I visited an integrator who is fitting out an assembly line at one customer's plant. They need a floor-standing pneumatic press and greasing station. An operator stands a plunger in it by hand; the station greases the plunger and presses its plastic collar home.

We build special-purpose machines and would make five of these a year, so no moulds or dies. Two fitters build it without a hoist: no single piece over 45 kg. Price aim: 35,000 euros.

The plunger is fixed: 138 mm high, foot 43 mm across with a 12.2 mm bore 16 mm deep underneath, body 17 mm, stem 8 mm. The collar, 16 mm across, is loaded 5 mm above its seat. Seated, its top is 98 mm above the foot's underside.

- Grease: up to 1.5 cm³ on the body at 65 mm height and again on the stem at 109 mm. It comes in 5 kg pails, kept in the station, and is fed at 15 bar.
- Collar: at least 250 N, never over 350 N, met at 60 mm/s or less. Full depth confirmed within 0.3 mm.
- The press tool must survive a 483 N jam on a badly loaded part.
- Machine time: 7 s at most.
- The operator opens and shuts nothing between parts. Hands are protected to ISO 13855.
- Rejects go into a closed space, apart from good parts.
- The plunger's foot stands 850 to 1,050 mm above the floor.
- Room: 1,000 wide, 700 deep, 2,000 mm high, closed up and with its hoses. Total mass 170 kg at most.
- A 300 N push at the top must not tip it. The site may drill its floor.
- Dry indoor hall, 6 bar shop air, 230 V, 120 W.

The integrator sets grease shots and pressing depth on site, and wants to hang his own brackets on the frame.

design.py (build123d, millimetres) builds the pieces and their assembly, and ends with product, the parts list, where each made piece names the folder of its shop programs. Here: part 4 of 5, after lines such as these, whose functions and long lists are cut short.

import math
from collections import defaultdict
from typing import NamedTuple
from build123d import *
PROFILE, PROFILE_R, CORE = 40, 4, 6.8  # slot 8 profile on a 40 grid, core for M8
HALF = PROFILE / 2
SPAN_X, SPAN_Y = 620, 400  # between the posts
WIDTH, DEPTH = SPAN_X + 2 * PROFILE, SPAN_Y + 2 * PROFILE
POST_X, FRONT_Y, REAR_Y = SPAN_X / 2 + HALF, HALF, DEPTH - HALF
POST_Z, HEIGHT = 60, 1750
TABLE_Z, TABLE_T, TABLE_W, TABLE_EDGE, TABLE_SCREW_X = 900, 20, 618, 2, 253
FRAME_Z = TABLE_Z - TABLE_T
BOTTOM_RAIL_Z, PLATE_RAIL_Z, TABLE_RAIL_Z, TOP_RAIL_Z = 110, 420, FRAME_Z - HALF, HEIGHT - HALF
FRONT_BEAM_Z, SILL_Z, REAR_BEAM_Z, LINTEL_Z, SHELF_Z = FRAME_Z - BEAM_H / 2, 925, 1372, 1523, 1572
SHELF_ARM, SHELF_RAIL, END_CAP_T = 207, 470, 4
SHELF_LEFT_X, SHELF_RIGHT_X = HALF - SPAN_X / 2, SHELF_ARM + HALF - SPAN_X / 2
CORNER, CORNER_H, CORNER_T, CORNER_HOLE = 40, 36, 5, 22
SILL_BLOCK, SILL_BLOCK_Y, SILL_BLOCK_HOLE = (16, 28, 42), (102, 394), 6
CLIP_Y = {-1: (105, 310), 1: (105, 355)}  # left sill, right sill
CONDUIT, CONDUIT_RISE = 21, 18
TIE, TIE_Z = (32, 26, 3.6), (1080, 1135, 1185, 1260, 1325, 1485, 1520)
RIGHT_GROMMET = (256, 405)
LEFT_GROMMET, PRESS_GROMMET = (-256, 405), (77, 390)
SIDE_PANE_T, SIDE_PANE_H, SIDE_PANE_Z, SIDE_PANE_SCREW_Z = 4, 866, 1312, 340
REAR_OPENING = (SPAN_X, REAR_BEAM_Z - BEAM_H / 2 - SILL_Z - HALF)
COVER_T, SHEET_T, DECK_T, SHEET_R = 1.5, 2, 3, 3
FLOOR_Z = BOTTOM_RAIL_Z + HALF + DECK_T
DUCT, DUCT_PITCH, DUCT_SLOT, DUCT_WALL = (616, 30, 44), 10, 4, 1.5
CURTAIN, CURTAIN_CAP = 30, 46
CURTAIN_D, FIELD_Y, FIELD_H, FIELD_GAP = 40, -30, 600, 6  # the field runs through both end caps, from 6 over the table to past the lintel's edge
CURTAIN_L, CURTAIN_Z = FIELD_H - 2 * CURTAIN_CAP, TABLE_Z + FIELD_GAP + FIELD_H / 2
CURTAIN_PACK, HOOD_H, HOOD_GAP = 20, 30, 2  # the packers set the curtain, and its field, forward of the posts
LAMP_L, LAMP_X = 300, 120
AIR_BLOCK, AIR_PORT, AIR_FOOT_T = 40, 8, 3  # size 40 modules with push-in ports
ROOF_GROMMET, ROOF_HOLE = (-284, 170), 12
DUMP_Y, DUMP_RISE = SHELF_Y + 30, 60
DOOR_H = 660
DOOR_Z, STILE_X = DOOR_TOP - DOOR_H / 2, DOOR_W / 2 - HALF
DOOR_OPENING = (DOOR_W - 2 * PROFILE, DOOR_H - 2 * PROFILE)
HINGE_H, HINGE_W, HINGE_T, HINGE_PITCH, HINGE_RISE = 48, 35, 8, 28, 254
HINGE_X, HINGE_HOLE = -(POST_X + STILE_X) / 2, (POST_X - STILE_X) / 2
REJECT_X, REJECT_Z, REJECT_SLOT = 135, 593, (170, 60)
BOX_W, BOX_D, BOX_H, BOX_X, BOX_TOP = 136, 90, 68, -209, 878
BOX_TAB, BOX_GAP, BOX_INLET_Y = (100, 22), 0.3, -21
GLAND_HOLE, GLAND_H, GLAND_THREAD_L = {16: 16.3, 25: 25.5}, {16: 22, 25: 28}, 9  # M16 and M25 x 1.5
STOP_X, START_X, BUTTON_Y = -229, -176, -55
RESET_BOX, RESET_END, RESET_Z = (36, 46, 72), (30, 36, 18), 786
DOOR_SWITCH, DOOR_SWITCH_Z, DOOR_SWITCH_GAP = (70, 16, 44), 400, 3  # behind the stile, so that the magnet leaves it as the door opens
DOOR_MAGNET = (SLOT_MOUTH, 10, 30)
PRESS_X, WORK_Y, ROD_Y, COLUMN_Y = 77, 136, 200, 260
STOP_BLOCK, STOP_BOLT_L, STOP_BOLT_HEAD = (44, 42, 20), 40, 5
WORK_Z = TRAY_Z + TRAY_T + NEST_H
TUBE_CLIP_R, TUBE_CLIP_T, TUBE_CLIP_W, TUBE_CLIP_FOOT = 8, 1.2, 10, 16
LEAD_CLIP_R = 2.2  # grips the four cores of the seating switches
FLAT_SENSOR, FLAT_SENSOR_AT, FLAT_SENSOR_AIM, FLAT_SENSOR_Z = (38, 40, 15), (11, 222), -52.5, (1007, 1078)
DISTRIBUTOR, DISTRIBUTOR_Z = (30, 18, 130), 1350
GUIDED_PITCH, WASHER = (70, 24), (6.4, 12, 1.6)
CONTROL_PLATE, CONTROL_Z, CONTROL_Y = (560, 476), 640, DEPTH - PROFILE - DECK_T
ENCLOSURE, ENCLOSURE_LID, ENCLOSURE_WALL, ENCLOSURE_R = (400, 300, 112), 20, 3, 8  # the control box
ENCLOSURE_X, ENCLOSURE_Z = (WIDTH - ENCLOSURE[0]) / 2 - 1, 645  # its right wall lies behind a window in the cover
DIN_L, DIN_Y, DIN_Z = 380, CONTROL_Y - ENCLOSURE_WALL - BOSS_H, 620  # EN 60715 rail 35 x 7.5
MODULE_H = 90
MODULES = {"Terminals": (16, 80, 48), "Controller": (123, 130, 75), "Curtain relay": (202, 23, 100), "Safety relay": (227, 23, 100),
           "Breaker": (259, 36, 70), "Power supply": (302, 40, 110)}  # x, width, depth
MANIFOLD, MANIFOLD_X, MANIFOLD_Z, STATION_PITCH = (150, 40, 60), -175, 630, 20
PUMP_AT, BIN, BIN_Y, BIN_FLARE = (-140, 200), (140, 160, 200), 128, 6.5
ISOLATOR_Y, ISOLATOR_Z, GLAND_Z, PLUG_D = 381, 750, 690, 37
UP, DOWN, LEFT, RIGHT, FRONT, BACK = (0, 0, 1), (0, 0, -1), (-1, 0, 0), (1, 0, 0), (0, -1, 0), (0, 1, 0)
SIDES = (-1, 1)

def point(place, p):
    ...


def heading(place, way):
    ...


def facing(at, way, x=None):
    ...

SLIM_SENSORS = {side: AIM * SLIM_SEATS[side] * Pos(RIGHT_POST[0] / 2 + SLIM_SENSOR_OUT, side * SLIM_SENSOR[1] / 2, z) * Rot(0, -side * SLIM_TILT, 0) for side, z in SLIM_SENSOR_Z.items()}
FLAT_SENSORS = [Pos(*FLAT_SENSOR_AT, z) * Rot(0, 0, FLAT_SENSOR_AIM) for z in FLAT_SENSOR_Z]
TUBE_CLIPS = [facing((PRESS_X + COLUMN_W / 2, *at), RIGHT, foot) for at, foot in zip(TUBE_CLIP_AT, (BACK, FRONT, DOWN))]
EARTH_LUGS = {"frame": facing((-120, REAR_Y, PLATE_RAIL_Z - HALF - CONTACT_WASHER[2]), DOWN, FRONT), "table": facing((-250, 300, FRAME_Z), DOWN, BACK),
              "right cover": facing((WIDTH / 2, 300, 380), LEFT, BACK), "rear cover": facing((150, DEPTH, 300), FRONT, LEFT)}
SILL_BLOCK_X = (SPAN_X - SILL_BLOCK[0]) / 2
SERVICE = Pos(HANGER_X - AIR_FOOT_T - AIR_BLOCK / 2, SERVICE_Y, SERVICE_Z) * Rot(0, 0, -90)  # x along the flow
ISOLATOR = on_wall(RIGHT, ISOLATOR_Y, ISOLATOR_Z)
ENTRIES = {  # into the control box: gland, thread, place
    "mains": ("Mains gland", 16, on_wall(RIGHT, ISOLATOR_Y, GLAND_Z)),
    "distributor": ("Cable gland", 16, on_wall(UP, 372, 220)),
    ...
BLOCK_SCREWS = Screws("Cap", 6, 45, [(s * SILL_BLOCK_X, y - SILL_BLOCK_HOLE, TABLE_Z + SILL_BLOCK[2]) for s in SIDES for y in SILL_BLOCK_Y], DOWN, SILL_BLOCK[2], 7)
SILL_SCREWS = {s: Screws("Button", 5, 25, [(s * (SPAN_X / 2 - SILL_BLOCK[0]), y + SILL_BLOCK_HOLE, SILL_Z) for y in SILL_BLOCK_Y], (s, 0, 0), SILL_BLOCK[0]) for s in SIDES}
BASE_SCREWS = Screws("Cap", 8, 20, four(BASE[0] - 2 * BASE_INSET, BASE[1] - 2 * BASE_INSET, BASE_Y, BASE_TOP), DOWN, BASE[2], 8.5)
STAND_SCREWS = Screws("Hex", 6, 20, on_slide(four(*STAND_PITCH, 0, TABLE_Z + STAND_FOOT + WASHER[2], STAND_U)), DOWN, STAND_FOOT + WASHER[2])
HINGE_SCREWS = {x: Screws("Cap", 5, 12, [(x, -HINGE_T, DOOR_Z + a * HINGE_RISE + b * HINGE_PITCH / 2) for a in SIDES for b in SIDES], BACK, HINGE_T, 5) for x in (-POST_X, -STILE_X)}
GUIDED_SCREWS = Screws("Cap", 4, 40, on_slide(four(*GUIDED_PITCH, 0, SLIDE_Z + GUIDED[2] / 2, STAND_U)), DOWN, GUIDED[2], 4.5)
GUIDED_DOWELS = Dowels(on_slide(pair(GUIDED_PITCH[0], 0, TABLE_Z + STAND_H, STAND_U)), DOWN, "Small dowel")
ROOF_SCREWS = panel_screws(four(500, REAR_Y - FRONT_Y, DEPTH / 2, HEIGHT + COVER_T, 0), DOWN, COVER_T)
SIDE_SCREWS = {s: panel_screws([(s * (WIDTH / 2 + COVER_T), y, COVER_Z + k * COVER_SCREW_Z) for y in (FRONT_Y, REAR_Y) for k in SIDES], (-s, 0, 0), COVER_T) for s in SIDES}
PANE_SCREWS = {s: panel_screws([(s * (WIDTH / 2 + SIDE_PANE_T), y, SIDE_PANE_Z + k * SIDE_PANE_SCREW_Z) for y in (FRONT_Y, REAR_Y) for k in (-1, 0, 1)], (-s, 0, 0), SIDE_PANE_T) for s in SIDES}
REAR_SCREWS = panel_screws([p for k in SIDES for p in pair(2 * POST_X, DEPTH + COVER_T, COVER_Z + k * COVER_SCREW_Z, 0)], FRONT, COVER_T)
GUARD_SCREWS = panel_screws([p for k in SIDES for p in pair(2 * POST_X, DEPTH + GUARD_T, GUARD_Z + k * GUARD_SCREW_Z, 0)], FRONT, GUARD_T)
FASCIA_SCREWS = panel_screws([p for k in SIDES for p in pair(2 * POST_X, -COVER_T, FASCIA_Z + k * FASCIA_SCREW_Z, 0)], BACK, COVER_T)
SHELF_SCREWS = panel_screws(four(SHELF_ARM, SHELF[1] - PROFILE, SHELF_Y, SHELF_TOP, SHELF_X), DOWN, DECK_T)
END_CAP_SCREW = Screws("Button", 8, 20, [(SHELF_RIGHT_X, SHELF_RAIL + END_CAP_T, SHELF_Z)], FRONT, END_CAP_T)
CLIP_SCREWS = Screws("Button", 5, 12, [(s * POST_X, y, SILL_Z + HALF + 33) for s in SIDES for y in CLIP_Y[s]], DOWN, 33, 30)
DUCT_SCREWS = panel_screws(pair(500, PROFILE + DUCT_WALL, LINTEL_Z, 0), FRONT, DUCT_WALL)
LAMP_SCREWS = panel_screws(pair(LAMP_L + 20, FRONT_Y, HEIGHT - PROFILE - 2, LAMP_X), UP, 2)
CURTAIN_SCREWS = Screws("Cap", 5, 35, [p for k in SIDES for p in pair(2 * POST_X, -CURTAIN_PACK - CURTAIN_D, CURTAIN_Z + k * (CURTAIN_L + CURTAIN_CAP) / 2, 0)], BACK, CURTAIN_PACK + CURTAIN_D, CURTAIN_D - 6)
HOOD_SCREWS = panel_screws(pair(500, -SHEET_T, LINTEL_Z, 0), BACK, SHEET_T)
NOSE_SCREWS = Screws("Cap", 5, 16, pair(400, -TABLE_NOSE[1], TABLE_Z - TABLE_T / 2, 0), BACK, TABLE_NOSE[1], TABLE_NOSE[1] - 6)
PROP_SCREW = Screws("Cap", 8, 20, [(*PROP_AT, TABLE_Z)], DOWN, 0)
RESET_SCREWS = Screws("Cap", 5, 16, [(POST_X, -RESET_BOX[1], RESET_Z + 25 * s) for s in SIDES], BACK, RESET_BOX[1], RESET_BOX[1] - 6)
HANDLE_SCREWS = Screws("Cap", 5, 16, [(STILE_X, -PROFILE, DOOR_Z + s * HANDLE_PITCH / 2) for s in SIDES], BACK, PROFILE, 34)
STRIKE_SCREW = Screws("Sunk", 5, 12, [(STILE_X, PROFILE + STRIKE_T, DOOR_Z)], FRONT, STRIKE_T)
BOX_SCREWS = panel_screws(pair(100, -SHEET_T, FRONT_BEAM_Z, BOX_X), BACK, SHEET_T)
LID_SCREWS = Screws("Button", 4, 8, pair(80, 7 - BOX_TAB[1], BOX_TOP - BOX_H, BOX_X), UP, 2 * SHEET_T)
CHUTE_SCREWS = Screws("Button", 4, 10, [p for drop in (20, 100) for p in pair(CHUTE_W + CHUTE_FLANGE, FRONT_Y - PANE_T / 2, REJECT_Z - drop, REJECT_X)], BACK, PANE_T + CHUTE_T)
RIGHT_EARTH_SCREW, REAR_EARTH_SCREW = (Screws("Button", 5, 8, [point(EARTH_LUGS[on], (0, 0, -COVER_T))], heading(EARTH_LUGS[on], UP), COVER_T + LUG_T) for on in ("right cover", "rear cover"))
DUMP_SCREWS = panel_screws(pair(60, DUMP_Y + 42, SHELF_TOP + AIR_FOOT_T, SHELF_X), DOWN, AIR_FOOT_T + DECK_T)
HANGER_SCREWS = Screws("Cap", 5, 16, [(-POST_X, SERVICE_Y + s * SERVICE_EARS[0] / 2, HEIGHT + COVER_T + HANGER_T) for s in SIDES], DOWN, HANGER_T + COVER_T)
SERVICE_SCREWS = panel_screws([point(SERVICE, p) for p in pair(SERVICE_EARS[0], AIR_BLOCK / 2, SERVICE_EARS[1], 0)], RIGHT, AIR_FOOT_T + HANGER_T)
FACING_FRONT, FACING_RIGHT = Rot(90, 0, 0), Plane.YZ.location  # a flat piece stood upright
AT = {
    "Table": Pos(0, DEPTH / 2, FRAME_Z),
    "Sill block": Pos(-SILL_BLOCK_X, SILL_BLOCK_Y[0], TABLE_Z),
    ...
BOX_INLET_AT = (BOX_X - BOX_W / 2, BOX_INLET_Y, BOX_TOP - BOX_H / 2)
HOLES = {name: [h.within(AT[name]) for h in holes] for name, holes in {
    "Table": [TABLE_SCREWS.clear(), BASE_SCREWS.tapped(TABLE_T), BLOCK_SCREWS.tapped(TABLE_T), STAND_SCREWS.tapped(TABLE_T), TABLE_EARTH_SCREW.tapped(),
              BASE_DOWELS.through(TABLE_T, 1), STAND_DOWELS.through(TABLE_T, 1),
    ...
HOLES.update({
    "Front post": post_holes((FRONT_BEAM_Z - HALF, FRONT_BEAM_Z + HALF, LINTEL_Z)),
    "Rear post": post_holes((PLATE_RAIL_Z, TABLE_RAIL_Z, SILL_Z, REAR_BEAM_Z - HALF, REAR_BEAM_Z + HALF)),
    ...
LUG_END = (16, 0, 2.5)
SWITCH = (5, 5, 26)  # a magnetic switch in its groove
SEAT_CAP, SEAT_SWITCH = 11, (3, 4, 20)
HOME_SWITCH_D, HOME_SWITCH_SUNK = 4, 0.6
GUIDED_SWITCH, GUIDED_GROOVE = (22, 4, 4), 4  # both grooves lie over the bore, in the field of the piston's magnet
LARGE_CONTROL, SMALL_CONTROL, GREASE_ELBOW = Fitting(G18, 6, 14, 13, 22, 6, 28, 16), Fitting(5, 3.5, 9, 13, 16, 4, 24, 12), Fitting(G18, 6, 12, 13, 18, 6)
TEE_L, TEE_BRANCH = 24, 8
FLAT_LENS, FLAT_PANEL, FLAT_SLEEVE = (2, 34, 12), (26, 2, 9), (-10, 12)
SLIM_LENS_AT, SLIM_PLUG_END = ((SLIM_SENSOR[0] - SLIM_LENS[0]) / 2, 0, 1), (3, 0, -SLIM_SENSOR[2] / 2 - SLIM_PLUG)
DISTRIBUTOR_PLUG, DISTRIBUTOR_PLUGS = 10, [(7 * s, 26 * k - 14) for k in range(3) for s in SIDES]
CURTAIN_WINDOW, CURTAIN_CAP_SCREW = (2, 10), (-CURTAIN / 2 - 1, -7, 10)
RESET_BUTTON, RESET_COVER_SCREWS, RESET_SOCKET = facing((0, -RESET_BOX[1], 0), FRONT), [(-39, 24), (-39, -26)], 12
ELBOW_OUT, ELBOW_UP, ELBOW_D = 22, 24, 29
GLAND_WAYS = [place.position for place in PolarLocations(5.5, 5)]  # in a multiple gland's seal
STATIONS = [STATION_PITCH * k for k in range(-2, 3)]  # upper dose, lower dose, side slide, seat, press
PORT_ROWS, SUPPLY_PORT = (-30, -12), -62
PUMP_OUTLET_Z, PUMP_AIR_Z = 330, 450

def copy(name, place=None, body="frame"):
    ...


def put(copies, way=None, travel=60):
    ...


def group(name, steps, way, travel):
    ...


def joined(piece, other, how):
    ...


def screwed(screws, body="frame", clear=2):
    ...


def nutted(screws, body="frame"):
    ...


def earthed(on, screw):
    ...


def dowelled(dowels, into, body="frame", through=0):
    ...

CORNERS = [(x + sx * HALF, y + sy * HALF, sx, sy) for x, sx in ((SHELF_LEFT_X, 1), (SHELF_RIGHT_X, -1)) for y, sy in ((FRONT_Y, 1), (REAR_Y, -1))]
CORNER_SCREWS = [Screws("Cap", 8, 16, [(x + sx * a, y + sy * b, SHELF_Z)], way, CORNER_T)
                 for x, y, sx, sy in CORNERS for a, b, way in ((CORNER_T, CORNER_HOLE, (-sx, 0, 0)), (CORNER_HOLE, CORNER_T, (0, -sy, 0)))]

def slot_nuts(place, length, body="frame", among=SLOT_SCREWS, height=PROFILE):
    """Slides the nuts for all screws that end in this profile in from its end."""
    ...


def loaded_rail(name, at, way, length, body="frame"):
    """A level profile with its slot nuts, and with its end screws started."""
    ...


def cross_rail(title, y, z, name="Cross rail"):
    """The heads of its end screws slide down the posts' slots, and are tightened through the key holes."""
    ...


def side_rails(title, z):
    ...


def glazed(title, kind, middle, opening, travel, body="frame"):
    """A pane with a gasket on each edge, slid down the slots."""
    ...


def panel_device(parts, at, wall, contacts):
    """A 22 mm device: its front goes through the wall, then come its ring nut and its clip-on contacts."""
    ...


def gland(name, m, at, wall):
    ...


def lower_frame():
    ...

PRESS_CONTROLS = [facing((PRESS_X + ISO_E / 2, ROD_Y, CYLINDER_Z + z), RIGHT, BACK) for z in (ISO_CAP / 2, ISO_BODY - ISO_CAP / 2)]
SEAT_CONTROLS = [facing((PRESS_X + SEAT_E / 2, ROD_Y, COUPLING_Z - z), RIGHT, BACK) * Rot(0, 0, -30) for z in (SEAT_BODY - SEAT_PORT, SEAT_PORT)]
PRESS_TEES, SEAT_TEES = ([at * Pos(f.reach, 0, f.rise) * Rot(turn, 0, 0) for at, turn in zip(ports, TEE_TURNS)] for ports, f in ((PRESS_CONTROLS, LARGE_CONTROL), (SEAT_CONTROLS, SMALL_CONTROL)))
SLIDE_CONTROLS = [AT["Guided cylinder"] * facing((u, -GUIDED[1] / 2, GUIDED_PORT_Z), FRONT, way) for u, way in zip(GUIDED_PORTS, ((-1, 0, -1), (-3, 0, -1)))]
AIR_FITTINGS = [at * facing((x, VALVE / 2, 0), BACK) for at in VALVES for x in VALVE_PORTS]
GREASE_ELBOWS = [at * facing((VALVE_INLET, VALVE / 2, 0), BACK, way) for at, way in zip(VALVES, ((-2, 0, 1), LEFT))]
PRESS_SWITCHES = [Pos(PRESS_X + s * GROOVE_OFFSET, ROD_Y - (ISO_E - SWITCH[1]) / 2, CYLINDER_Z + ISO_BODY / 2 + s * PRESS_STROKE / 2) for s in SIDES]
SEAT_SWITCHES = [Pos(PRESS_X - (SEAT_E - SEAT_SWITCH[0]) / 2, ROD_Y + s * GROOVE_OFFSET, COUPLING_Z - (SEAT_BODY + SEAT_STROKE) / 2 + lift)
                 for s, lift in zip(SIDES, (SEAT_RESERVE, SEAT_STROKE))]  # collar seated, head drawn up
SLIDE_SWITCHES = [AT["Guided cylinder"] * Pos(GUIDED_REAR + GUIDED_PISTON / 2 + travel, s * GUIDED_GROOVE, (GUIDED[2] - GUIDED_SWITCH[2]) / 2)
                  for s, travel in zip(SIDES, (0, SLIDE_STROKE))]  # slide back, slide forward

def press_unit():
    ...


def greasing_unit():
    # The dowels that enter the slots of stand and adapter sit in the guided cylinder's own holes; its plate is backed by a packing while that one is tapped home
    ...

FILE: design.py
def shelf():
    left, right = (facing((x, y, SHELF_Z), BACK, LEFT) for x, y in ((SHELF_LEFT_X, DEPTH / 2), (SHELF_RIGHT_X, SHELF_RAIL / 2)))
    steps = [put(copy("Side rail", left)), *slot_nuts(left, SPAN_Y)]
    for title, y, way in (("front shelf arm", FRONT_Y, FRONT), ("rear shelf arm", REAR_Y, BACK)):
        steps += group(title, loaded_rail("Shelf arm", ((SHELF_ARM - SPAN_X) / 2, y, SHELF_Z), RIGHT, SHELF_ARM), way, 30)
    capped = [put(copy("Shelf rail", right)), *slot_nuts(right, SHELF_RAIL),
              put(copy("End cap", right * Pos(0, 0, SHELF_RAIL / 2)), BACK), screwed(END_CAP_SCREW)]
    dump = [put(copy("Shelf")), put(copy("Dump valve"), UP), screwed(DUMP_SCREWS), nutted(DUMP_SCREWS)]
    return [*steps, *group("shelf rail", capped, RIGHT, 30), put([copy("Corner bracket", facing((x, y, SHELF_Z), (0, 0, sx * sy), (sx, 0, 0))) for x, y, sx, sy in CORNERS], UP),
            *[screwed(s, clear=CORNER) for s in CORNER_SCREWS], *group("dump valve", dump, UP, 30), screwed(SHELF_SCREWS)]


def upper_frame():
    sill_top = SILL_Z + HALF
    return [*cross_rail("rear sill", REAR_Y, SILL_Z),
            *glazed("rear pane", "Rear", Pos(0, REAR_Y, sill_top + REAR_OPENING[1] / 2) * FACING_FRONT, REAR_OPENING, HEIGHT - TABLE_Z),
            *cross_rail("rear beam", REAR_Y, REAR_BEAM_Z, "Deep beam"), *cross_rail("lintel", FRONT_Y, LINTEL_Z), put(copy("Cable duct"), BACK), screwed(DUCT_SCREWS),
            *group("shelf", shelf(), UP, 250), *cross_rail("front top rail", FRONT_Y, TOP_RAIL_Z), put(copy("Lamp"), DOWN), screwed(LAMP_SCREWS),
            *cross_rail("rear top rail", REAR_Y, TOP_RAIL_Z), *side_rails("top rail", TOP_RAIL_Z),
            *[step for s in SIDES for step in slot_nuts(Pos(s * POST_X, FRONT_Y, HEIGHT / 2), HEIGHT, among=[CURTAIN_SCREWS, FASCIA_SCREWS])]]


def sills():
    return [*side_rails("sill", SILL_Z), put([copy("Sill block", Pos(s * SILL_BLOCK_X, y, TABLE_Z)) for s in SIDES for y in SILL_BLOCK_Y], UP), screwed(BLOCK_SCREWS),
            *[screwed(s) for s in SILL_SCREWS.values()], put([copy("Conduit clip", Pos(p)) for p in CLIP_SCREWS.at(CLIP_SCREWS.grip)], UP), screwed(CLIP_SCREWS),
            put([joined(copy("Cable tie", Pos(-POST_X, DEPTH - PROFILE, z)), "Rear post-1", "clamp") for z in TIE_Z], UP, HEIGHT - SILL_Z)]


def door():
    stiles = [Pos(s * STILE_X, FRONT_Y, DOOR_Z) for s in SIDES]
    lower, upper = (loaded_rail("Door rail", (0, FRONT_Y, DOOR_Z + s * (DOOR_H / 2 - HALF)), RIGHT, DOOR_OPENING[0], "door") for s in SIDES)
    return [put([copy("Door stile", at, "door") for at in stiles]), *[step for at in stiles for step in slot_nuts(at, DOOR_H, "door")],
            *group("lower door rail", lower, DOWN, 60), *glazed("door pane", "Door", Pos(0, FRONT_Y, DOOR_Z) * FACING_FRONT, DOOR_OPENING, DOOR_H, "door"), *group("upper door rail", upper, UP, 60),
            put(joined(copy("Door magnet", Pos(STILE_X, PROFILE - DOOR_MAGNET[1] / 2, DOOR_SWITCH_Z), "door"), "Door stile-2", "clamp"), BACK),
            put(copy("Reject chute", body="door"), BACK), screwed(CHUTE_SCREWS, "door"), nutted(CHUTE_SCREWS, "door"),
            put(copy("Door handle", body="door"), FRONT), screwed(HANDLE_SCREWS, "door"), put(copy("Strike plate", Pos(STILE_X, PROFILE, DOOR_Z), "door"), BACK), screwed(STRIKE_SCREW, "door"),
            *[put([copy("Frame leaf", at), copy("Door leaf", at, "door")], FRONT) for at in (Pos(HINGE_X, -HINGE_T, DOOR_Z + s * HINGE_RISE) for s in SIDES)], screwed(HINGE_SCREWS[-STILE_X], "door")]


def light_curtain():
    steps = [put([copy("Curtain packer", Pos(s * POST_X, -CURTAIN_PACK / 2, CURTAIN_Z - FIELD_H / 2)) for s in SIDES], FRONT)]
    for at in (Pos(s * POST_X, -CURTAIN_PACK, CURTAIN_Z) * Rot(0, 90 - 90 * s, 0) for s in SIDES):
        caps = [at * Pos(0, 0, s * (CURTAIN_L + CURTAIN_CAP) / 2) for s in SIDES]
        steps.append(put([copy("Curtain bar", at), copy("Curtain window", at), *[copy("Curtain cap", cap) for cap in caps],
                          *[copy("Curtain cap screw", cap * facing(CURTAIN_CAP_SCREW, LEFT)) for cap in caps]], FRONT))
    return [*steps, screwed(CURTAIN_SCREWS), put(copy("Curtain hood"), FRONT), screwed(HOOD_SCREWS)]


RESET_ENDS = [AT["Reset box"] * facing((0, -HALF, s * RESET_BOX[2] / 2), (0, 0, s), RIGHT) for s in SIDES]
BOX_INLET = facing(BOX_INLET_AT, LEFT, UP)

def fittings():
    (stop, start), reset = (Pos(x, BUTTON_Y, BOX_TOP) for x in (STOP_X, START_X)), AT["Reset box"]
    box = [put(copy("Button box")), *panel_device([copy("Stop button", stop), copy("Stop button head", stop, "stop head")], stop, SHEET_T, "Stop contacts"),
           *panel_device([copy("Start button", start), copy("Start button cap", start, "start cap")], start, SHEET_T, "Start contacts")]
    back = [put(copy("Button box back")), put([joined(copy("Weld nut", Pos(p)), "Button box back-1", "weld") for p in LID_SCREWS.at(LID_SCREWS.grip)], UP, 80)]
    service = [put(copy("Service bracket")), put(copy("Air service unit"), LEFT), screwed(SERVICE_SCREWS), nutted(SERVICE_SCREWS), put(copy("Air inlet"), BACK)]
    return [put(copy("Table nose"), FRONT), screwed(NOSE_SCREWS), *group("button box back", back, FRONT, 60), screwed(BOX_SCREWS), *gland("Conduit gland", 25, BOX_INLET, SHEET_T),
            *group("button box", box, FRONT, 110), screwed(LID_SCREWS), *light_curtain(),
            put([copy("Reset box"), copy("Reset button cap", reset * RESET_BUTTON, "reset cap"), *[copy("Reset box end", at) for at in RESET_ENDS],
                 *[copy("Reset box screw", reset * facing((-RESET_BOX[0] / 2, *at), LEFT)) for at in RESET_COVER_SCREWS]], FRONT), screwed(RESET_SCREWS),
            put(copy("Left cover"), LEFT), screwed(SIDE_SCREWS[-1]),
            *group("right cover", [put(copy("Right cover")), *earthed("right cover", RIGHT_EARTH_SCREW), nutted(RIGHT_EARTH_SCREW)], RIGHT, 80), screwed(SIDE_SCREWS[1]),
            *group("rear cover", [put(copy("Rear cover")), *earthed("rear cover", REAR_EARTH_SCREW), nutted(REAR_EARTH_SCREW)], BACK, 40), screwed(REAR_SCREWS),
            put(copy("Side pane", Pos(-WIDTH - SIDE_PANE_T, 0, 0) * AT["Side pane"]), LEFT), screwed(PANE_SCREWS[-1]), put(copy("Side pane"), RIGHT), screwed(PANE_SCREWS[1]),
            put(copy("Rear guard"), BACK), screwed(GUARD_SCREWS), put(copy("Fascia"), FRONT), screwed(FASCIA_SCREWS),
            put(copy("Roof"), UP), screwed(ROOF_SCREWS), put(copy("Roof grommet"), UP), *group("air service", service, UP, 200), screwed(HANGER_SCREWS), put(copy("Mains plug"), BACK)]


def workpiece():
    parts = [copy(name, Pos(PRESS_X, WORK_Y, WORK_Z)) for name in ("Work body", "Work ring", "Work stem", "Work collar")]
    joined(parts[0], "Nest-1", "rests")
    return {"put": parts, "path": [[0, 0, 20], [0, -250, 0]]}


def assemble():
    return [*lower_frame(), *sills(), *group("press unit", press_unit(), UP, HEIGHT - FRAME_Z), screwed(BASE_SCREWS),
            put(copy("Slide stand"), UP), put([copy("Washer M6", Pos(p)) for p in STAND_SCREWS.at(WASHER[2])], UP), screwed(STAND_SCREWS), dowelled(GUIDED_DOWELS.only(0), "Slide stand-1"),
            *group("greasing unit", greasing_unit(), UP, 300), screwed(GUIDED_SCREWS),
            screwed(PROP_SCREW), put(joined(copy("Service prop"), "Table-1", "rests"), UP), *upper_frame(),
            {"put": [joined(copy("Reject bin", Pos(REJECT_X, BIN_Y, FLOOR_Z)), "Bay floor-1", "rests")], "path": [[0, 0, 10], [0, -300, 0]]},
            *group("door", door(), FRONT, 150), screwed(HINGE_SCREWS[-POST_X]), *fittings(), workpiece()]


# ================================================================ tubes and cables
class Via(NamedTuple):
    """A point of a tube or cable; without a way, it runs on smoothly between its neighbours."""
    at: tuple
    way: tuple = None
    body: str = "frame"


def cable(d, finish, *points):
    vias = [p if isinstance(p, Via) else Via(p) for p in points]
    at = [Vector(v.at) for v in vias]
    ways = [(at[k + 1] - at[k]).normalized() + (at[k] - at[k - 1]).normalized() if v.way is None else Vector(v.way) for k, v in enumerate(vias)]
    return {"d": d, "finish": finish, "through": [[v.body, [round(c, 1) for c in p], [round(c, 3) for c in w.normalized()]] for v, p, w in zip(vias, at, ways)]}


def twin(finish, *points):
    """The two cores of a switch's lead, side by side."""
    lead = cable(CORE_D, finish, *points)
    across, cores = Vector(lead["through"][0][2]).cross(Vector(0, 1, 1)), ([], [])
    for body, at, way in lead["through"]:
        across = (across - Vector(way) * across.dot(Vector(way))).normalized()
        for s, core in zip(SIDES, cores):
            core.append(Via(Vector(at) + across * s * CORE_D / 2, way, body))
    return [cable(CORE_D, finish, *core) for core in cores]


def leaving(place, at, way, body="frame"):
    return Via(point(place, at), heading(place, way), body)


def out_of(place, fitting, body="frame"):
    return leaving(place, (fitting.reach - 2, 0, fitting.rise), RIGHT, body)


def beside(points, x=0, y=0, z=0, body="frame"):
    return [Via(Vector(p) + Vector(x, y, z), None, body) for p in points]


def down(grommet, x, y):
    """Through a grommet, so far off its middle."""
    return [Via((grommet[0] + x, grommet[1] + y, z), DOWN) for z in (TABLE_Z + 2, FRAME_Z)]


def bent(start, toward, degrees, radius, pitch=0):
    """The points of an arc that goes on from start and curves toward that side; with a pitch, of a coil."""
    ahead = Vector(start.way)
    side = (Vector(toward) - ahead * ahead.dot(Vector(toward))).normalized()
    angles = [math.radians(a) for a in range(30, degrees + 1, 30)]
    return [Via(Vector(start.at) + (ahead * math.sin(a) + side * (1 - math.cos(a))) * radius + ahead.cross(side) * pitch * a / math.tau,
                ahead * math.cos(a) + side * math.sin(a) + ahead.cross(side) * pitch / radius / math.tau, start.body) for a in angles]


def course(points, side, moving=0):
    """Place and body at each point of a tied bundle, the first few on the side slide; the end points only give its way."""
    at = [Vector(p) for p in points]
    ways = [(c - b).normalized() + (b - a).normalized() for a, b, c in zip(at, at[1:], at[2:])]
    return [(facing(p, way, way.cross(Vector(side))), "slide" if k < moving else "frame") for k, (p, way) in enumerate(zip(at[1:], ways))]


def bundled(places, x, y):
    """Along a tied bundle, so far off its middle."""
    return [leaving(at, (x, y, 0), UP, body) for at, body in places]


def drawn_in(conduit, x, y, z):
    """Inside a conduit, so far off its middle."""
    return [Via(Vector(at) + Vector(x, y, z), way) for _, at, way in conduit["through"]]


def entering(entry, way=None):
    """Into the control box by that gland, or by that way of a multiple gland."""
    _, m, at = ENTRIES[entry]
    return [leaving(at * Pos(0, 0, z), (0, 0, 0) if way is None else GLAND_WAYS[way], DOWN) for z in (GLAND_H[m], -GLAND_THREAD_L)]


def clipped(k, way, x, z):
    """Through one of the column's clips, so far off its middle."""
    return Via(point(TUBE_CLIPS[k], (x, 0, TUBE_CLIP_R + TUBE_CLIP_T + z)), way)


def port(x, row):
    return Via((MANIFOLD_X + x, CONTROL_Y + PORT_ROWS[row], MANIFOLD_Z + MANIFOLD[2] / 2 + 8), DOWN)


def terminal(module, x, out, side=1, way=DOWN):
    """On a module's upper (side 1) or lower face, so far from the DIN rail's back."""
    return Via((MODULES[module][0] + x, DIN_Y - out, DIN_Z + side * MODULE_H / 2), way)


BLUE, TEAL, EARTH, BLACK, WHITE, GREY = "#2aa0dc plastic", "#14b4c8 plastic", "#9cc820 plastic", "black plastic", "white plastic", "grey plastic"
CORE_D, CONDUIT_BEND = 1.8, 42  # corrugated conduit lies still on about two diameters; tubes and cables take three
PILOT_BEND = 18
GREASE_TUBE = (6, BLUE)  # hard PA12 6 x 1 for 50 bar
SWEEP = course([(90, 334, 1262), (44, 334, 1225), (-10, 334, 1131), (-39, 334, 1016), (-26, 342, 962), (25, 365, 945), (77, 390, 930)], BACK)  # behind the column, to its grommet
VALVE_LOOP = course([(-150, 255, 1045), (-214, 292, 1080), (-280, 350, 1099), (-296, 390, 1057), (-279, 404, 1002), (-245, 412, 900)], (1, 1, 0), moving=2)
SEAT_TIE, SWITCH_TIE = (facing((116, 250, 1276), DOWN, RIGHT), "ram"), (facing((46, 162, 1380), (1, -2, -2), (0, 1, -1)), "ram")
LOWER_SEAT_TIE, TRUNK_TIE = (facing((12, 322, 1032), (-1, 0, -2), (2, 0, -1)), "frame"), (facing((270, 380, 948), DOWN), "frame")
BUNDLE_TIES = {15: [*SWEEP[1:3], *VALVE_LOOP], 8: [SEAT_TIE, SWITCH_TIE, LOWER_SEAT_TIE, TRUNK_TIE]}  # by the bundle's diameter
TIE_D = 1.6


def pilot_lines(tees, check_valves, f, body):
    """The upper tee opens the lower check valve for the down stroke, and the lower tee the upper one for the up stroke."""
    branch, pilot = (TEE_BRANCH, 2 - f.pilot, 0), (0, f.pilot - 2, f.rise)
    upper = leaving(check_valves[1], pilot, BACK, body)
    return [cable(4, BLUE, leaving(tees[1], branch, FRONT, body), leaving(check_valves[0], pilot, FRONT, body)),
            cable(4, BLUE, upper, *bent(upper, heading(check_valves[1], (3, 0, 1)), 180, PILOT_BEND), leaving(tees[0], branch, BACK, body))]


def press_lines():
    seat, press = STATIONS[3:]
    plugs = [leaving(AT["Sensor distributor"], (x, DISTRIBUTOR[1] + DISTRIBUTOR_PLUG, z), FRONT) for x, z in DISTRIBUTOR_PLUGS]
    flats = [leaving(at, (FLAT_SLEEVE[0], FLAT_SENSOR[1] / 2 + FLAT_SLEEVE[1], FLAT_SENSOR[2] / 2), BACK) for at in FLAT_SENSORS]
    slims = {side: leaving(at, SLIM_PLUG_END, DOWN) for side, at in SLIM_SENSORS.items()}

    def over_box(x, y, z):
        """Down the column's grommet, and to the left so high over the control box."""
        return [*down(PRESS_GROMMET, x, y), *[Via((reach, PRESS_GROMMET[1] + y, ENCLOSURE_Z + ENCLOSURE[1] / 2 + z), LEFT) for reach in (10, -70)]]

    switches = []
    for k, (at, rise) in enumerate(zip(PRESS_SWITCHES, ([(69, 175, 1560), (71, 171, 1690)], [(85, 172, 1686)]))):
        switches += twin(WHITE, leaving(at, (0, 0, SWITCH[2] / 2), UP), *rise, *beside([(98, 168, 1722), (140, 205, 1692), (127, 258, 1560), (112, 310, 1475), (84, 362, 1420)], -3 * k, 0, -4 * k), plugs[3 - k])
    for k, at in enumerate(SEAT_SWITCHES):
        gripped = [leaving(TUBE_CLIPS[0], (0, s * TUBE_CLIP_W / 2, TUBE_CLIP_T + LEAD_CLIP_R + (k - 0.5) * CORE_D), BACK) for s in SIDES]
        switches += twin(WHITE, leaving(at, (-SEAT_SWITCH[0] / 2, 0, SEAT_SWITCH[2] / 4), (-1, 0, 1), "ram"), Via((37 - 2 * k, 190 + 6 * k, 1390 + 4 * k), None, "ram"),
                         *bundled([SWITCH_TIE], 4 * k - 2, 0), *beside([(85, 100, 1346), (130, 120, 1400)], -2 * k, -3 * k, 0, "ram"), *gripped,
                         *beside([(106, 185, 1490), (110, 188, 1560), (104, 262, 1570)], 4 * k), (88 + 6 * k, 350, 1420), plugs[4 + k])
    return [
        cable(6, BLACK, leaving(PRESS_TEES[0], (TEE_L - 2, 0, 0), RIGHT), (121, 276, 1438), clipped(1, DOWN, 3.5, 1), (122, 296, 1305), (100, 334, 1262), *bundled(SWEEP, 3.5, -1.5), *over_box(0, 15, 30), port(press, 1)),
        cable(6, BLUE, leaving(PRESS_TEES[1], (TEE_L - 2, 0, 0), RIGHT), (113, 276, 1655), (116, 284, 1470), clipped(1, DOWN, -3.5, -1), (119, 290, 1306), (98, 328, 1267), *bundled(SWEEP, 0.5, 3.5),
              *over_box(0, 8, 30), port(press, 0)),
        cable(4, BLACK, leaving(SEAT_TEES[0], (TEE_L - 2, 0, 0), RIGHT, "ram"), *bundled([SEAT_TIE], 1.5, 1.5), clipped(2, BACK, 2, 2), (98, 330, 1140), (44, 324, 1080), *bundled([LOWER_SEAT_TIE], -2, 0), (4, 350, 970), (45, 397, 940),
              *over_box(-9, 15, 38), port(seat, 1)),
        cable(4, BLUE, leaving(SEAT_TEES[1], (TEE_L - 2, 0, 0), RIGHT, "ram"), *bundled([SEAT_TIE], -1.5, -1.5), clipped(2, BACK, -2, -2), (98, 324, 1136), (47, 322, 1076), *bundled([LOWER_SEAT_TIE], 2, 0), (10, 344, 966), (48, 384, 942),
              *over_box(-9, 2, 38), port(seat, 0)),
        *pilot_lines(PRESS_TEES, PRESS_CONTROLS, LARGE_CONTROL, "frame"),
        *pilot_lines(SEAT_TEES, SEAT_CONTROLS, SMALL_CONTROL, "ram"),
        *switches,
        cable(4, GREY, flats[0], (35, 268, 1010), (14, 305, 962), (40, 340, 930), *over_box(2, -18, 12), *entering("sensors", 2), terminal("Controller", -50, 40)),
        cable(4, GREY, flats[1], (36, 268, 1083), (42, 304, 1045), (60, 340, 955), *over_box(9, -13, 12), *entering("sensors", 3), terminal("Controller", -43, 40)),
        cable(4, GREY, leaving(AT["Stop bolt"], (0, 0, -HOME_SWITCH_SUNK - STOP_BOLT_HEAD - STOP_BOLT_L), DOWN), (66, 240, 940), (30, 262, 922), (24, 310, 921), (56, 350, 920), *over_box(-6, -8, 12),
              *entering("sensors", 1), terminal("Controller", -36, 30)),
        cable(3, GREY, slims[-1], (172, 268, 1056), (158, 282, 1090), (143, 292, 1122), (116, 306, 1146), (92, 362, 1215), (86, 358, 1310), plugs[1]),
        cable(3, GREY, slims[1], *bent(slims[1], LEFT, 360, 14, 9), (168, 232, 936), (135, 290, 930), (100, 340, 985), (76, 364, 1200), (70, 358, 1310), plugs[0]),
        cable(7, WHITE, leaving(AT["Sensor distributor"], (0, DISTRIBUTOR[1] / 2, -DISTRIBUTOR[2] / 2), DOWN), *bundled(SWEEP[:3], -3, -2), (-34, 375, 955), (20, 418, 932), (150, 416, 946), (242, 388, 990),
              *bundled([TRUNK_TIE], 0, 0), *down(RIGHT_GROMMET, 6, -14), *entering("distributor"), terminal("Controller", 40, 45)),
    ]


def greasing_lines():
    lines = []
    for k, (at, (x, y)) in enumerate(zip(AIR_FITTINGS, square(2))):
        lines.append(cable(4, BLUE, leaving(at, (0, 0, 12), UP, "slide"), *bundled(VALVE_LOOP, -5 * x, 2 * y), *down(LEFT_GROMMET, 12 - 5 * (k // 2), 5 * (k % 2) - 3), port(STATIONS[1 - k // 2], k % 2)))
    for k, (at, rise) in enumerate(zip(GREASE_ELBOWS, ([(-118, 250, 1032), (-168, 280, 1052)], [(-120, 242, 1048), (-164, 264, 1052)]))):
        outlet = Pos(*PUMP_AT, FLOOR_Z + PUMP_OUTLET_Z) * Rot(0, 0, 110 + 25 * k)
        lines.append(cable(*GREASE_TUBE, out_of(at, GREASE_ELBOW, "slide"), *beside(rise, body="slide"), *bundled(VALVE_LOOP, 0, 6 * k - 3),
                           *down(LEFT_GROMMET, 9 - 7 * k, 8), (-248, 405, 775 - 22 * k), (-238 - 8 * k, 345, 680), leaving(outlet, (30, 0, 0), LEFT)))
    near, far = (leaving(at, (-s * GUIDED_SWITCH[0] / 2, 0, 0), (-s, 0, 0)) for s, at in zip(SIDES, SLIDE_SWITCHES))
    lifted, spare = (leaving(SLIDE_SWITCHES[1], at, LEFT) for at in ((-35, 0, 4), (-110, 18, 4)))
    for k, coil in enumerate(([near, *bent(near, UP, 180, 17)], [far, lifted, spare, *bent(spare, UP, 360, 16, 5)])):
        lines += twin(WHITE, *coil, (-278 + 14 * k, 358 + 12 * k, 992), *down(LEFT_GROMMET, 18, 4 * k - 9), (-195, 390 + 5 * k, 780), *entering("sensors", 4 - 4 * k), terminal("Terminals", 28 + 7 * k, 26))
    return [*lines,
            cable(4, BLACK, out_of(SLIDE_CONTROLS[0], SMALL_CONTROL), (-298, 312, 926), (-276, 358, 930), *down(LEFT_GROMMET, 8, -17), port(STATIONS[2], 0)),
            cable(4, BLACK, out_of(SLIDE_CONTROLS[1], SMALL_CONTROL), (-275, 268, 936), (-302, 310, 916), (-266, 354, 926), *down(LEFT_GROMMET, 14, -13), port(STATIONS[2], 1))]


def air_lines():
    outlet, dump = leaving(SERVICE, (AIR_BLOCK + AIR_PORT, 0, 0), RIGHT), AT["Dump valve"] * Pos(0, 0, DUMP_RISE)
    eaves = Via((outlet.at.X, ROOF_GROMMET[1], HEIGHT + 5), UP)
    pump = Pos(*PUMP_AT, FLOOR_Z + PUMP_AIR_Z) * Rot(0, 0, 90)
    return [
        cable(8, TEAL, outlet, *bent(outlet, UP, 90, outlet.at.Y - ROOF_GROMMET[1]), eaves, *bent(eaves, RIGHT, 180, (ROOF_GROMMET[0] - outlet.at.X) / 2), Via((*ROOF_GROMMET, HEIGHT - 5), DOWN),
              Via((ROOF_GROMMET[0], DUMP_Y - 55, dump.position.Z), BACK), leaving(dump, (-AIR_BLOCK - AIR_PORT, 0, 0), RIGHT)),
        cable(8, TEAL, leaving(dump, (AIR_BLOCK + AIR_PORT, 0, 0), RIGHT), (-62, 330, 1630), (-45, 330, 1566), (-52, 335, 1510), (-81, 345, 1463), (-132, 360, 1438), (-227, 385, 1424), (-303, 408, 1399),
              *[Via((-333, 421, z), DOWN) for z in (1335, TIE_Z[0])], Via((-339, 420, 986), DOWN), Via((-312, 424, 959), RIGHT), Via((-267, 422, 972), RIGHT), Via((-238, 415, 942), DOWN),
              *down(LEFT_GROMMET, 16, 9), port(SUPPLY_PORT, 1)),
        cable(6, BLUE, leaving(dump, (AIR_BLOCK / 2, -AIR_BLOCK / 2 - AIR_PORT, 0), FRONT), (-210, 255, 1642), (-320, 290, 1625), (-338, 390, 1600),
              *[Via((x, 420, z), DOWN) for x, z in ((-336, 1530), (-342, 1440), (-342, 1325))], (-333, 428, 1220), Via((-324, 421, 1135), DOWN), Via((-324, 421, TIE_Z[0]), DOWN), (-272, 431, 990),
              *down(LEFT_GROMMET, 10, 15), (-228, 380, 770), (-160, 310, 640), leaving(pump, (40, 0, 0), LEFT)),
    ]


def cabinet_lines():
    duct_y = PROFILE + DUCT[1] / 2
    caps = {s: [Via((s * (POST_X - CURTAIN / 2 - 1), -CURTAIN_PACK - CURTAIN / 2, CURTAIN_Z + (CURTAIN_L + CURTAIN_CAP) / 2), (-s, 0, 0)),
                *[Via((s * 297, y, 1488), BACK) for y in (3 - CURTAIN_PACK, 3)]] for s in SIDES}
    clips = {s: [Via((s * POST_X, y + 10 * end, SILL_Z + HALF + CONDUIT_RISE), BACK) for y, end in zip(CLIP_Y[s], SIDES)] for s in SIDES}
    left_turn, right_turn = bent(Via(Vector(clips[-1][1].at) + Vector(0, 19, 0), BACK), RIGHT, 60, CONDUIT_BEND), bent(clips[1][1], LEFT, 90, CONDUIT_BEND)
    sockets = {entry: leaving(ENTRIES[entry][2], (0, 0, GLAND_H[25] / 2), DOWN) for entry in ("buttons", "reset")}
    drop = down(LEFT_GROMMET, -9, -4)
    foot = Via((*drop[0].at[:2], sockets["buttons"].at.Z + CONDUIT_BEND), DOWN)
    # Both conduits hug the table's edge, behind the curtain's field.
    left = cable(CONDUIT, BLACK, leaving(BOX_INLET, (ELBOW_UP - 2, 0, ELBOW_OUT), RIGHT), (-298, -12.5, 900), (-294, 8, 932), (-297, 37, 950), (-325, 73, 961), *clips[-1], *left_turn,
                 *bent(Via(left_turn[-1].at + left_turn[-1].way * 9, left_turn[-1].way), DOWN, 90, CONDUIT_BEND), *drop, foot, *bent(foot, RIGHT, 90, CONDUIT_BEND), sockets["buttons"])
    right = cable(CONDUIT, BLACK, *[leaving(RESET_ENDS[1], (0, 0, RESET_END[2] - deep), UP) for deep in (RESET_SOCKET, 0)], (316, -16, 879), (299, -10, 905), (290, 6, 932), (295, 36, 950), (325, 75, 961),
                  *clips[1], *right_turn, *bent(right_turn[-1], DOWN, 90, CONDUIT_BEND), *down(RIGHT_GROMMET, -10, 2), sockets["reset"])

    def down_post(k):
        """Over the shelf, down the left rear post and on to the terminals."""
        return [*beside([(-304, 130, 1608), (-306, 385, 1612)], 5 * k), (-332 + 5 * k, 420, 1596), *[Via((x + 5 * k, 434, z), DOWN) for x, z in ((-336, 1545), (-342, 1440), (-340, TIE_Z[0]))], (-304 + 6 * k, 434, 985),
                *down(LEFT_GROMMET, 5 * k - 11, 16 + k), (-245 + 5 * k, 428, 820), (-160 + 4 * k, 365, 740 + 4 * k), *entering("cabinet", k), terminal("Terminals", 7 * k - 14, 26)]

    return [
        left,
        right,
        cable(4, BLACK, *caps[-1], (-318, 66, 1494), (-340, 84, 1560), *down_post(0)),
        cable(4, GREY, *caps[1], *bent(Via((297, duct_y - 18, 1488), BACK), RIGHT, 90, 18), *bent(Via((320, duct_y, 1488), RIGHT), UP, 180, 17.5),
              *[Via((s * DUCT[0] / 2, duct_y, LINTEL_Z), LEFT) for s in (1, -1)], (-332, 78, 1568), *down_post(1)),
        cable(4, GREY, leaving(AT["Lamp"], (-LAMP_L / 2, 0, -16), LEFT), (-245, 56, 1670), *down_post(2)),
        cable(4, BLACK, leaving(AT["Dump valve"], (-AIR_BLOCK / 2, 14, DUMP_RISE + 30), BACK), (-225, 405, 1665), (-296, 426, 1618), *down_post(3)[2:]),
        *[cable(4, GREY, Via((x - 10, BUTTON_Y + 15, BOX_TOP - 36), LEFT), *between, Via(Vector(BOX_INLET_AT) + Vector(0, y, 0), LEFT), *drawn_in(left, 0, y, y / 2),
                leaving(ENTRIES["buttons"][2], (y, 0, -GLAND_THREAD_L), DOWN), terminal("Terminals", -32, 22 - y, -1, UP))
          for x, y, between in ((STOP_X, -3, []), (START_X, 3, [Via((STOP_X, BOX_INLET_Y + 3, BOX_TOP - 36), LEFT)]))],
        cable(4, GREY, leaving(RESET_ENDS[1], (0, 0, 0), UP), *drawn_in(right, 0, 0, 0), entering("reset")[1], terminal("Safety relay", 0, 40)),
    ]


def bay_lines():
    poles = [leaving(ISOLATOR, (5 * s, 10 * s, -47), (0, 0, -s)) for s in SIDES]
    mains = entering("mains")
    turn = Via((poles[0].at.X, ISOLATOR_Y, GLAND_Z), LEFT)
    rise = poles[0].at - Vector(turn.at)
    earths = {on: leaving(lug, LUG_END, RIGHT) for on, lug in EARTH_LUGS.items()}
    earth_ways = {"frame": [(-90, 410, 395)], "right cover": [(310, 350, 372), (90, 390, 400)], "rear cover": [(70, 450, 330)]}

    def link(d, finish, start, end, drop):
        """A loop under two modules."""
        a, b = terminal(*start, -1), terminal(*end, -1, UP)
        across = Vector(b.at) - Vector(a.at)
        corner = across.normalized() * min(drop, 0.45 * across.length)
        return cable(d, finish, a, *[Via(p - Vector(0, 0, drop), across) for p in (Vector(a.at) + corner, Vector(b.at) - corner)], b)

    return [
        cable(8, BLACK, leaving(AT["Mains plug"], (0, 0, 0), DOWN), (380, 540, 30), (430, 420, 300), (425, ISOLATOR_Y, 640), *mains, turn, *bent(turn, rise, 150, rise.length / 2), poles[0]),
        cable(7, GREY, poles[1], (262, 398, 725), terminal("Breaker", 0, 25)),
        cable(3, EARTH, mains[1], (280, 412, 684), (90, 416, 690), terminal("Terminals", 35, 10)),  # the mains cord's earth core
        *[cable(3, EARTH, earths[on], *way, *entering("bay", k), terminal("Terminals", 7 * k - 7, 12, -1, UP)) for k, (on, way) in enumerate(earth_ways.items())],
        cable(3, EARTH, earths["table"], (-240, 342, 850), (-160, 350, 735), *entering("cabinet", 4), terminal("Terminals", -28, 26)),
        cable(4, GREY, leaving(AT["Door switch"], (-HALF, DOOR_SWITCH[1], 0), BACK), (290, 290, 400), (90, 378, 415), *entering("bay", 3), terminal("Terminals", 14, 26, -1, UP)),
        link(5, GREY, ("Breaker", 0, 35), ("Power supply", 10, 70), 30),
        link(3, EARTH, ("Terminals", 35, 8), ("Power supply", 10, 30), 55),  # from the mains cord's earth terminal
        link(5, "red plastic", ("Power supply", -10, 10), ("Terminals", 21, 10), 62),
        link(5, "red plastic", ("Terminals", 21, 18), ("Controller", 20, 18), 45),
        link(6, GREY, ("Safety relay", 0, 30), ("Terminals", 28, 26), 56),
        link(6, GREY, ("Curtain relay", 0, 24), ("Terminals", 35, 26), 40),
        link(4, GREY, ("Safety relay", 0, 80), ("Curtain relay", 0, 45), 20),
        link(5, GREY, ("Curtain relay", 0, 75), ("Controller", 30, 50), 25),
        link(8, GREY, ("Controller", -10, 16), ("Terminals", 35, 16), 28),
        cable(7, GREY, leaving(AT["Valve manifold"], (-SUPPLY_PORT, -MANIFOLD[1] / 2, MANIFOLD[2] / 2), UP), *entering("valves"), (50, 406, 706), terminal("Controller", -25, 20)),
    ]


def ties():
    straps = []
    for bundle, places in BUNDLE_TIES.items():
        radius = (bundle + TIE_D) / 2
        for at, body in places:
            start = leaving(at, (radius, 0, 0), BACK, body)
            straps.append(cable(TIE_D, WHITE, start, *bent(start, heading(at, LEFT), 360, radius, TIE_D)[2::3], leaving(at, (radius, radius, TIE_D), BACK, body)))
    return straps


def cables():
    return press_lines() + greasing_lines() + air_lines() + cabinet_lines() + bay_lines() + ties()


# ================================================================ what each piece is
def made(material, finish, *names):
    return {name: {"folder": name.lower().replace(" ", "_"), "material": material, "finish": finish, **threads_of(name)} for name in names}


def thread(male, d, pitch, start, way, length):
    return {"male": male, "d": d, "pitch": pitch, "from": list(Vector(start)), "to": list(Vector(start) + Vector(way) * length)}


def threads_of(name):
    holes = [(h, h.counterbore[1] if h.counterbore else 0) for h in HOLES.get(name, ()) if h.kind == "tap"]
    tapped = [thread(False, h.d, h.pitch, Vector(p) + h.way * start, h.way, h.depth - start) for h, start in holes for p in h.mouths]
    return {"threads": tapped} if tapped else {}


def part(material, finish, grams, *threads):
    return {"material": material, "finish": finish, "grams": grams, **({"threads": list(threads)} if threads else {})}


def unit(title, parts):
    return {name: {"bought": title, **entry} for name, entry in parts.items()}


def square(pitch):
    return [(a * pitch / 2, b * pitch / 2) for a in SIDES for b in SIDES]
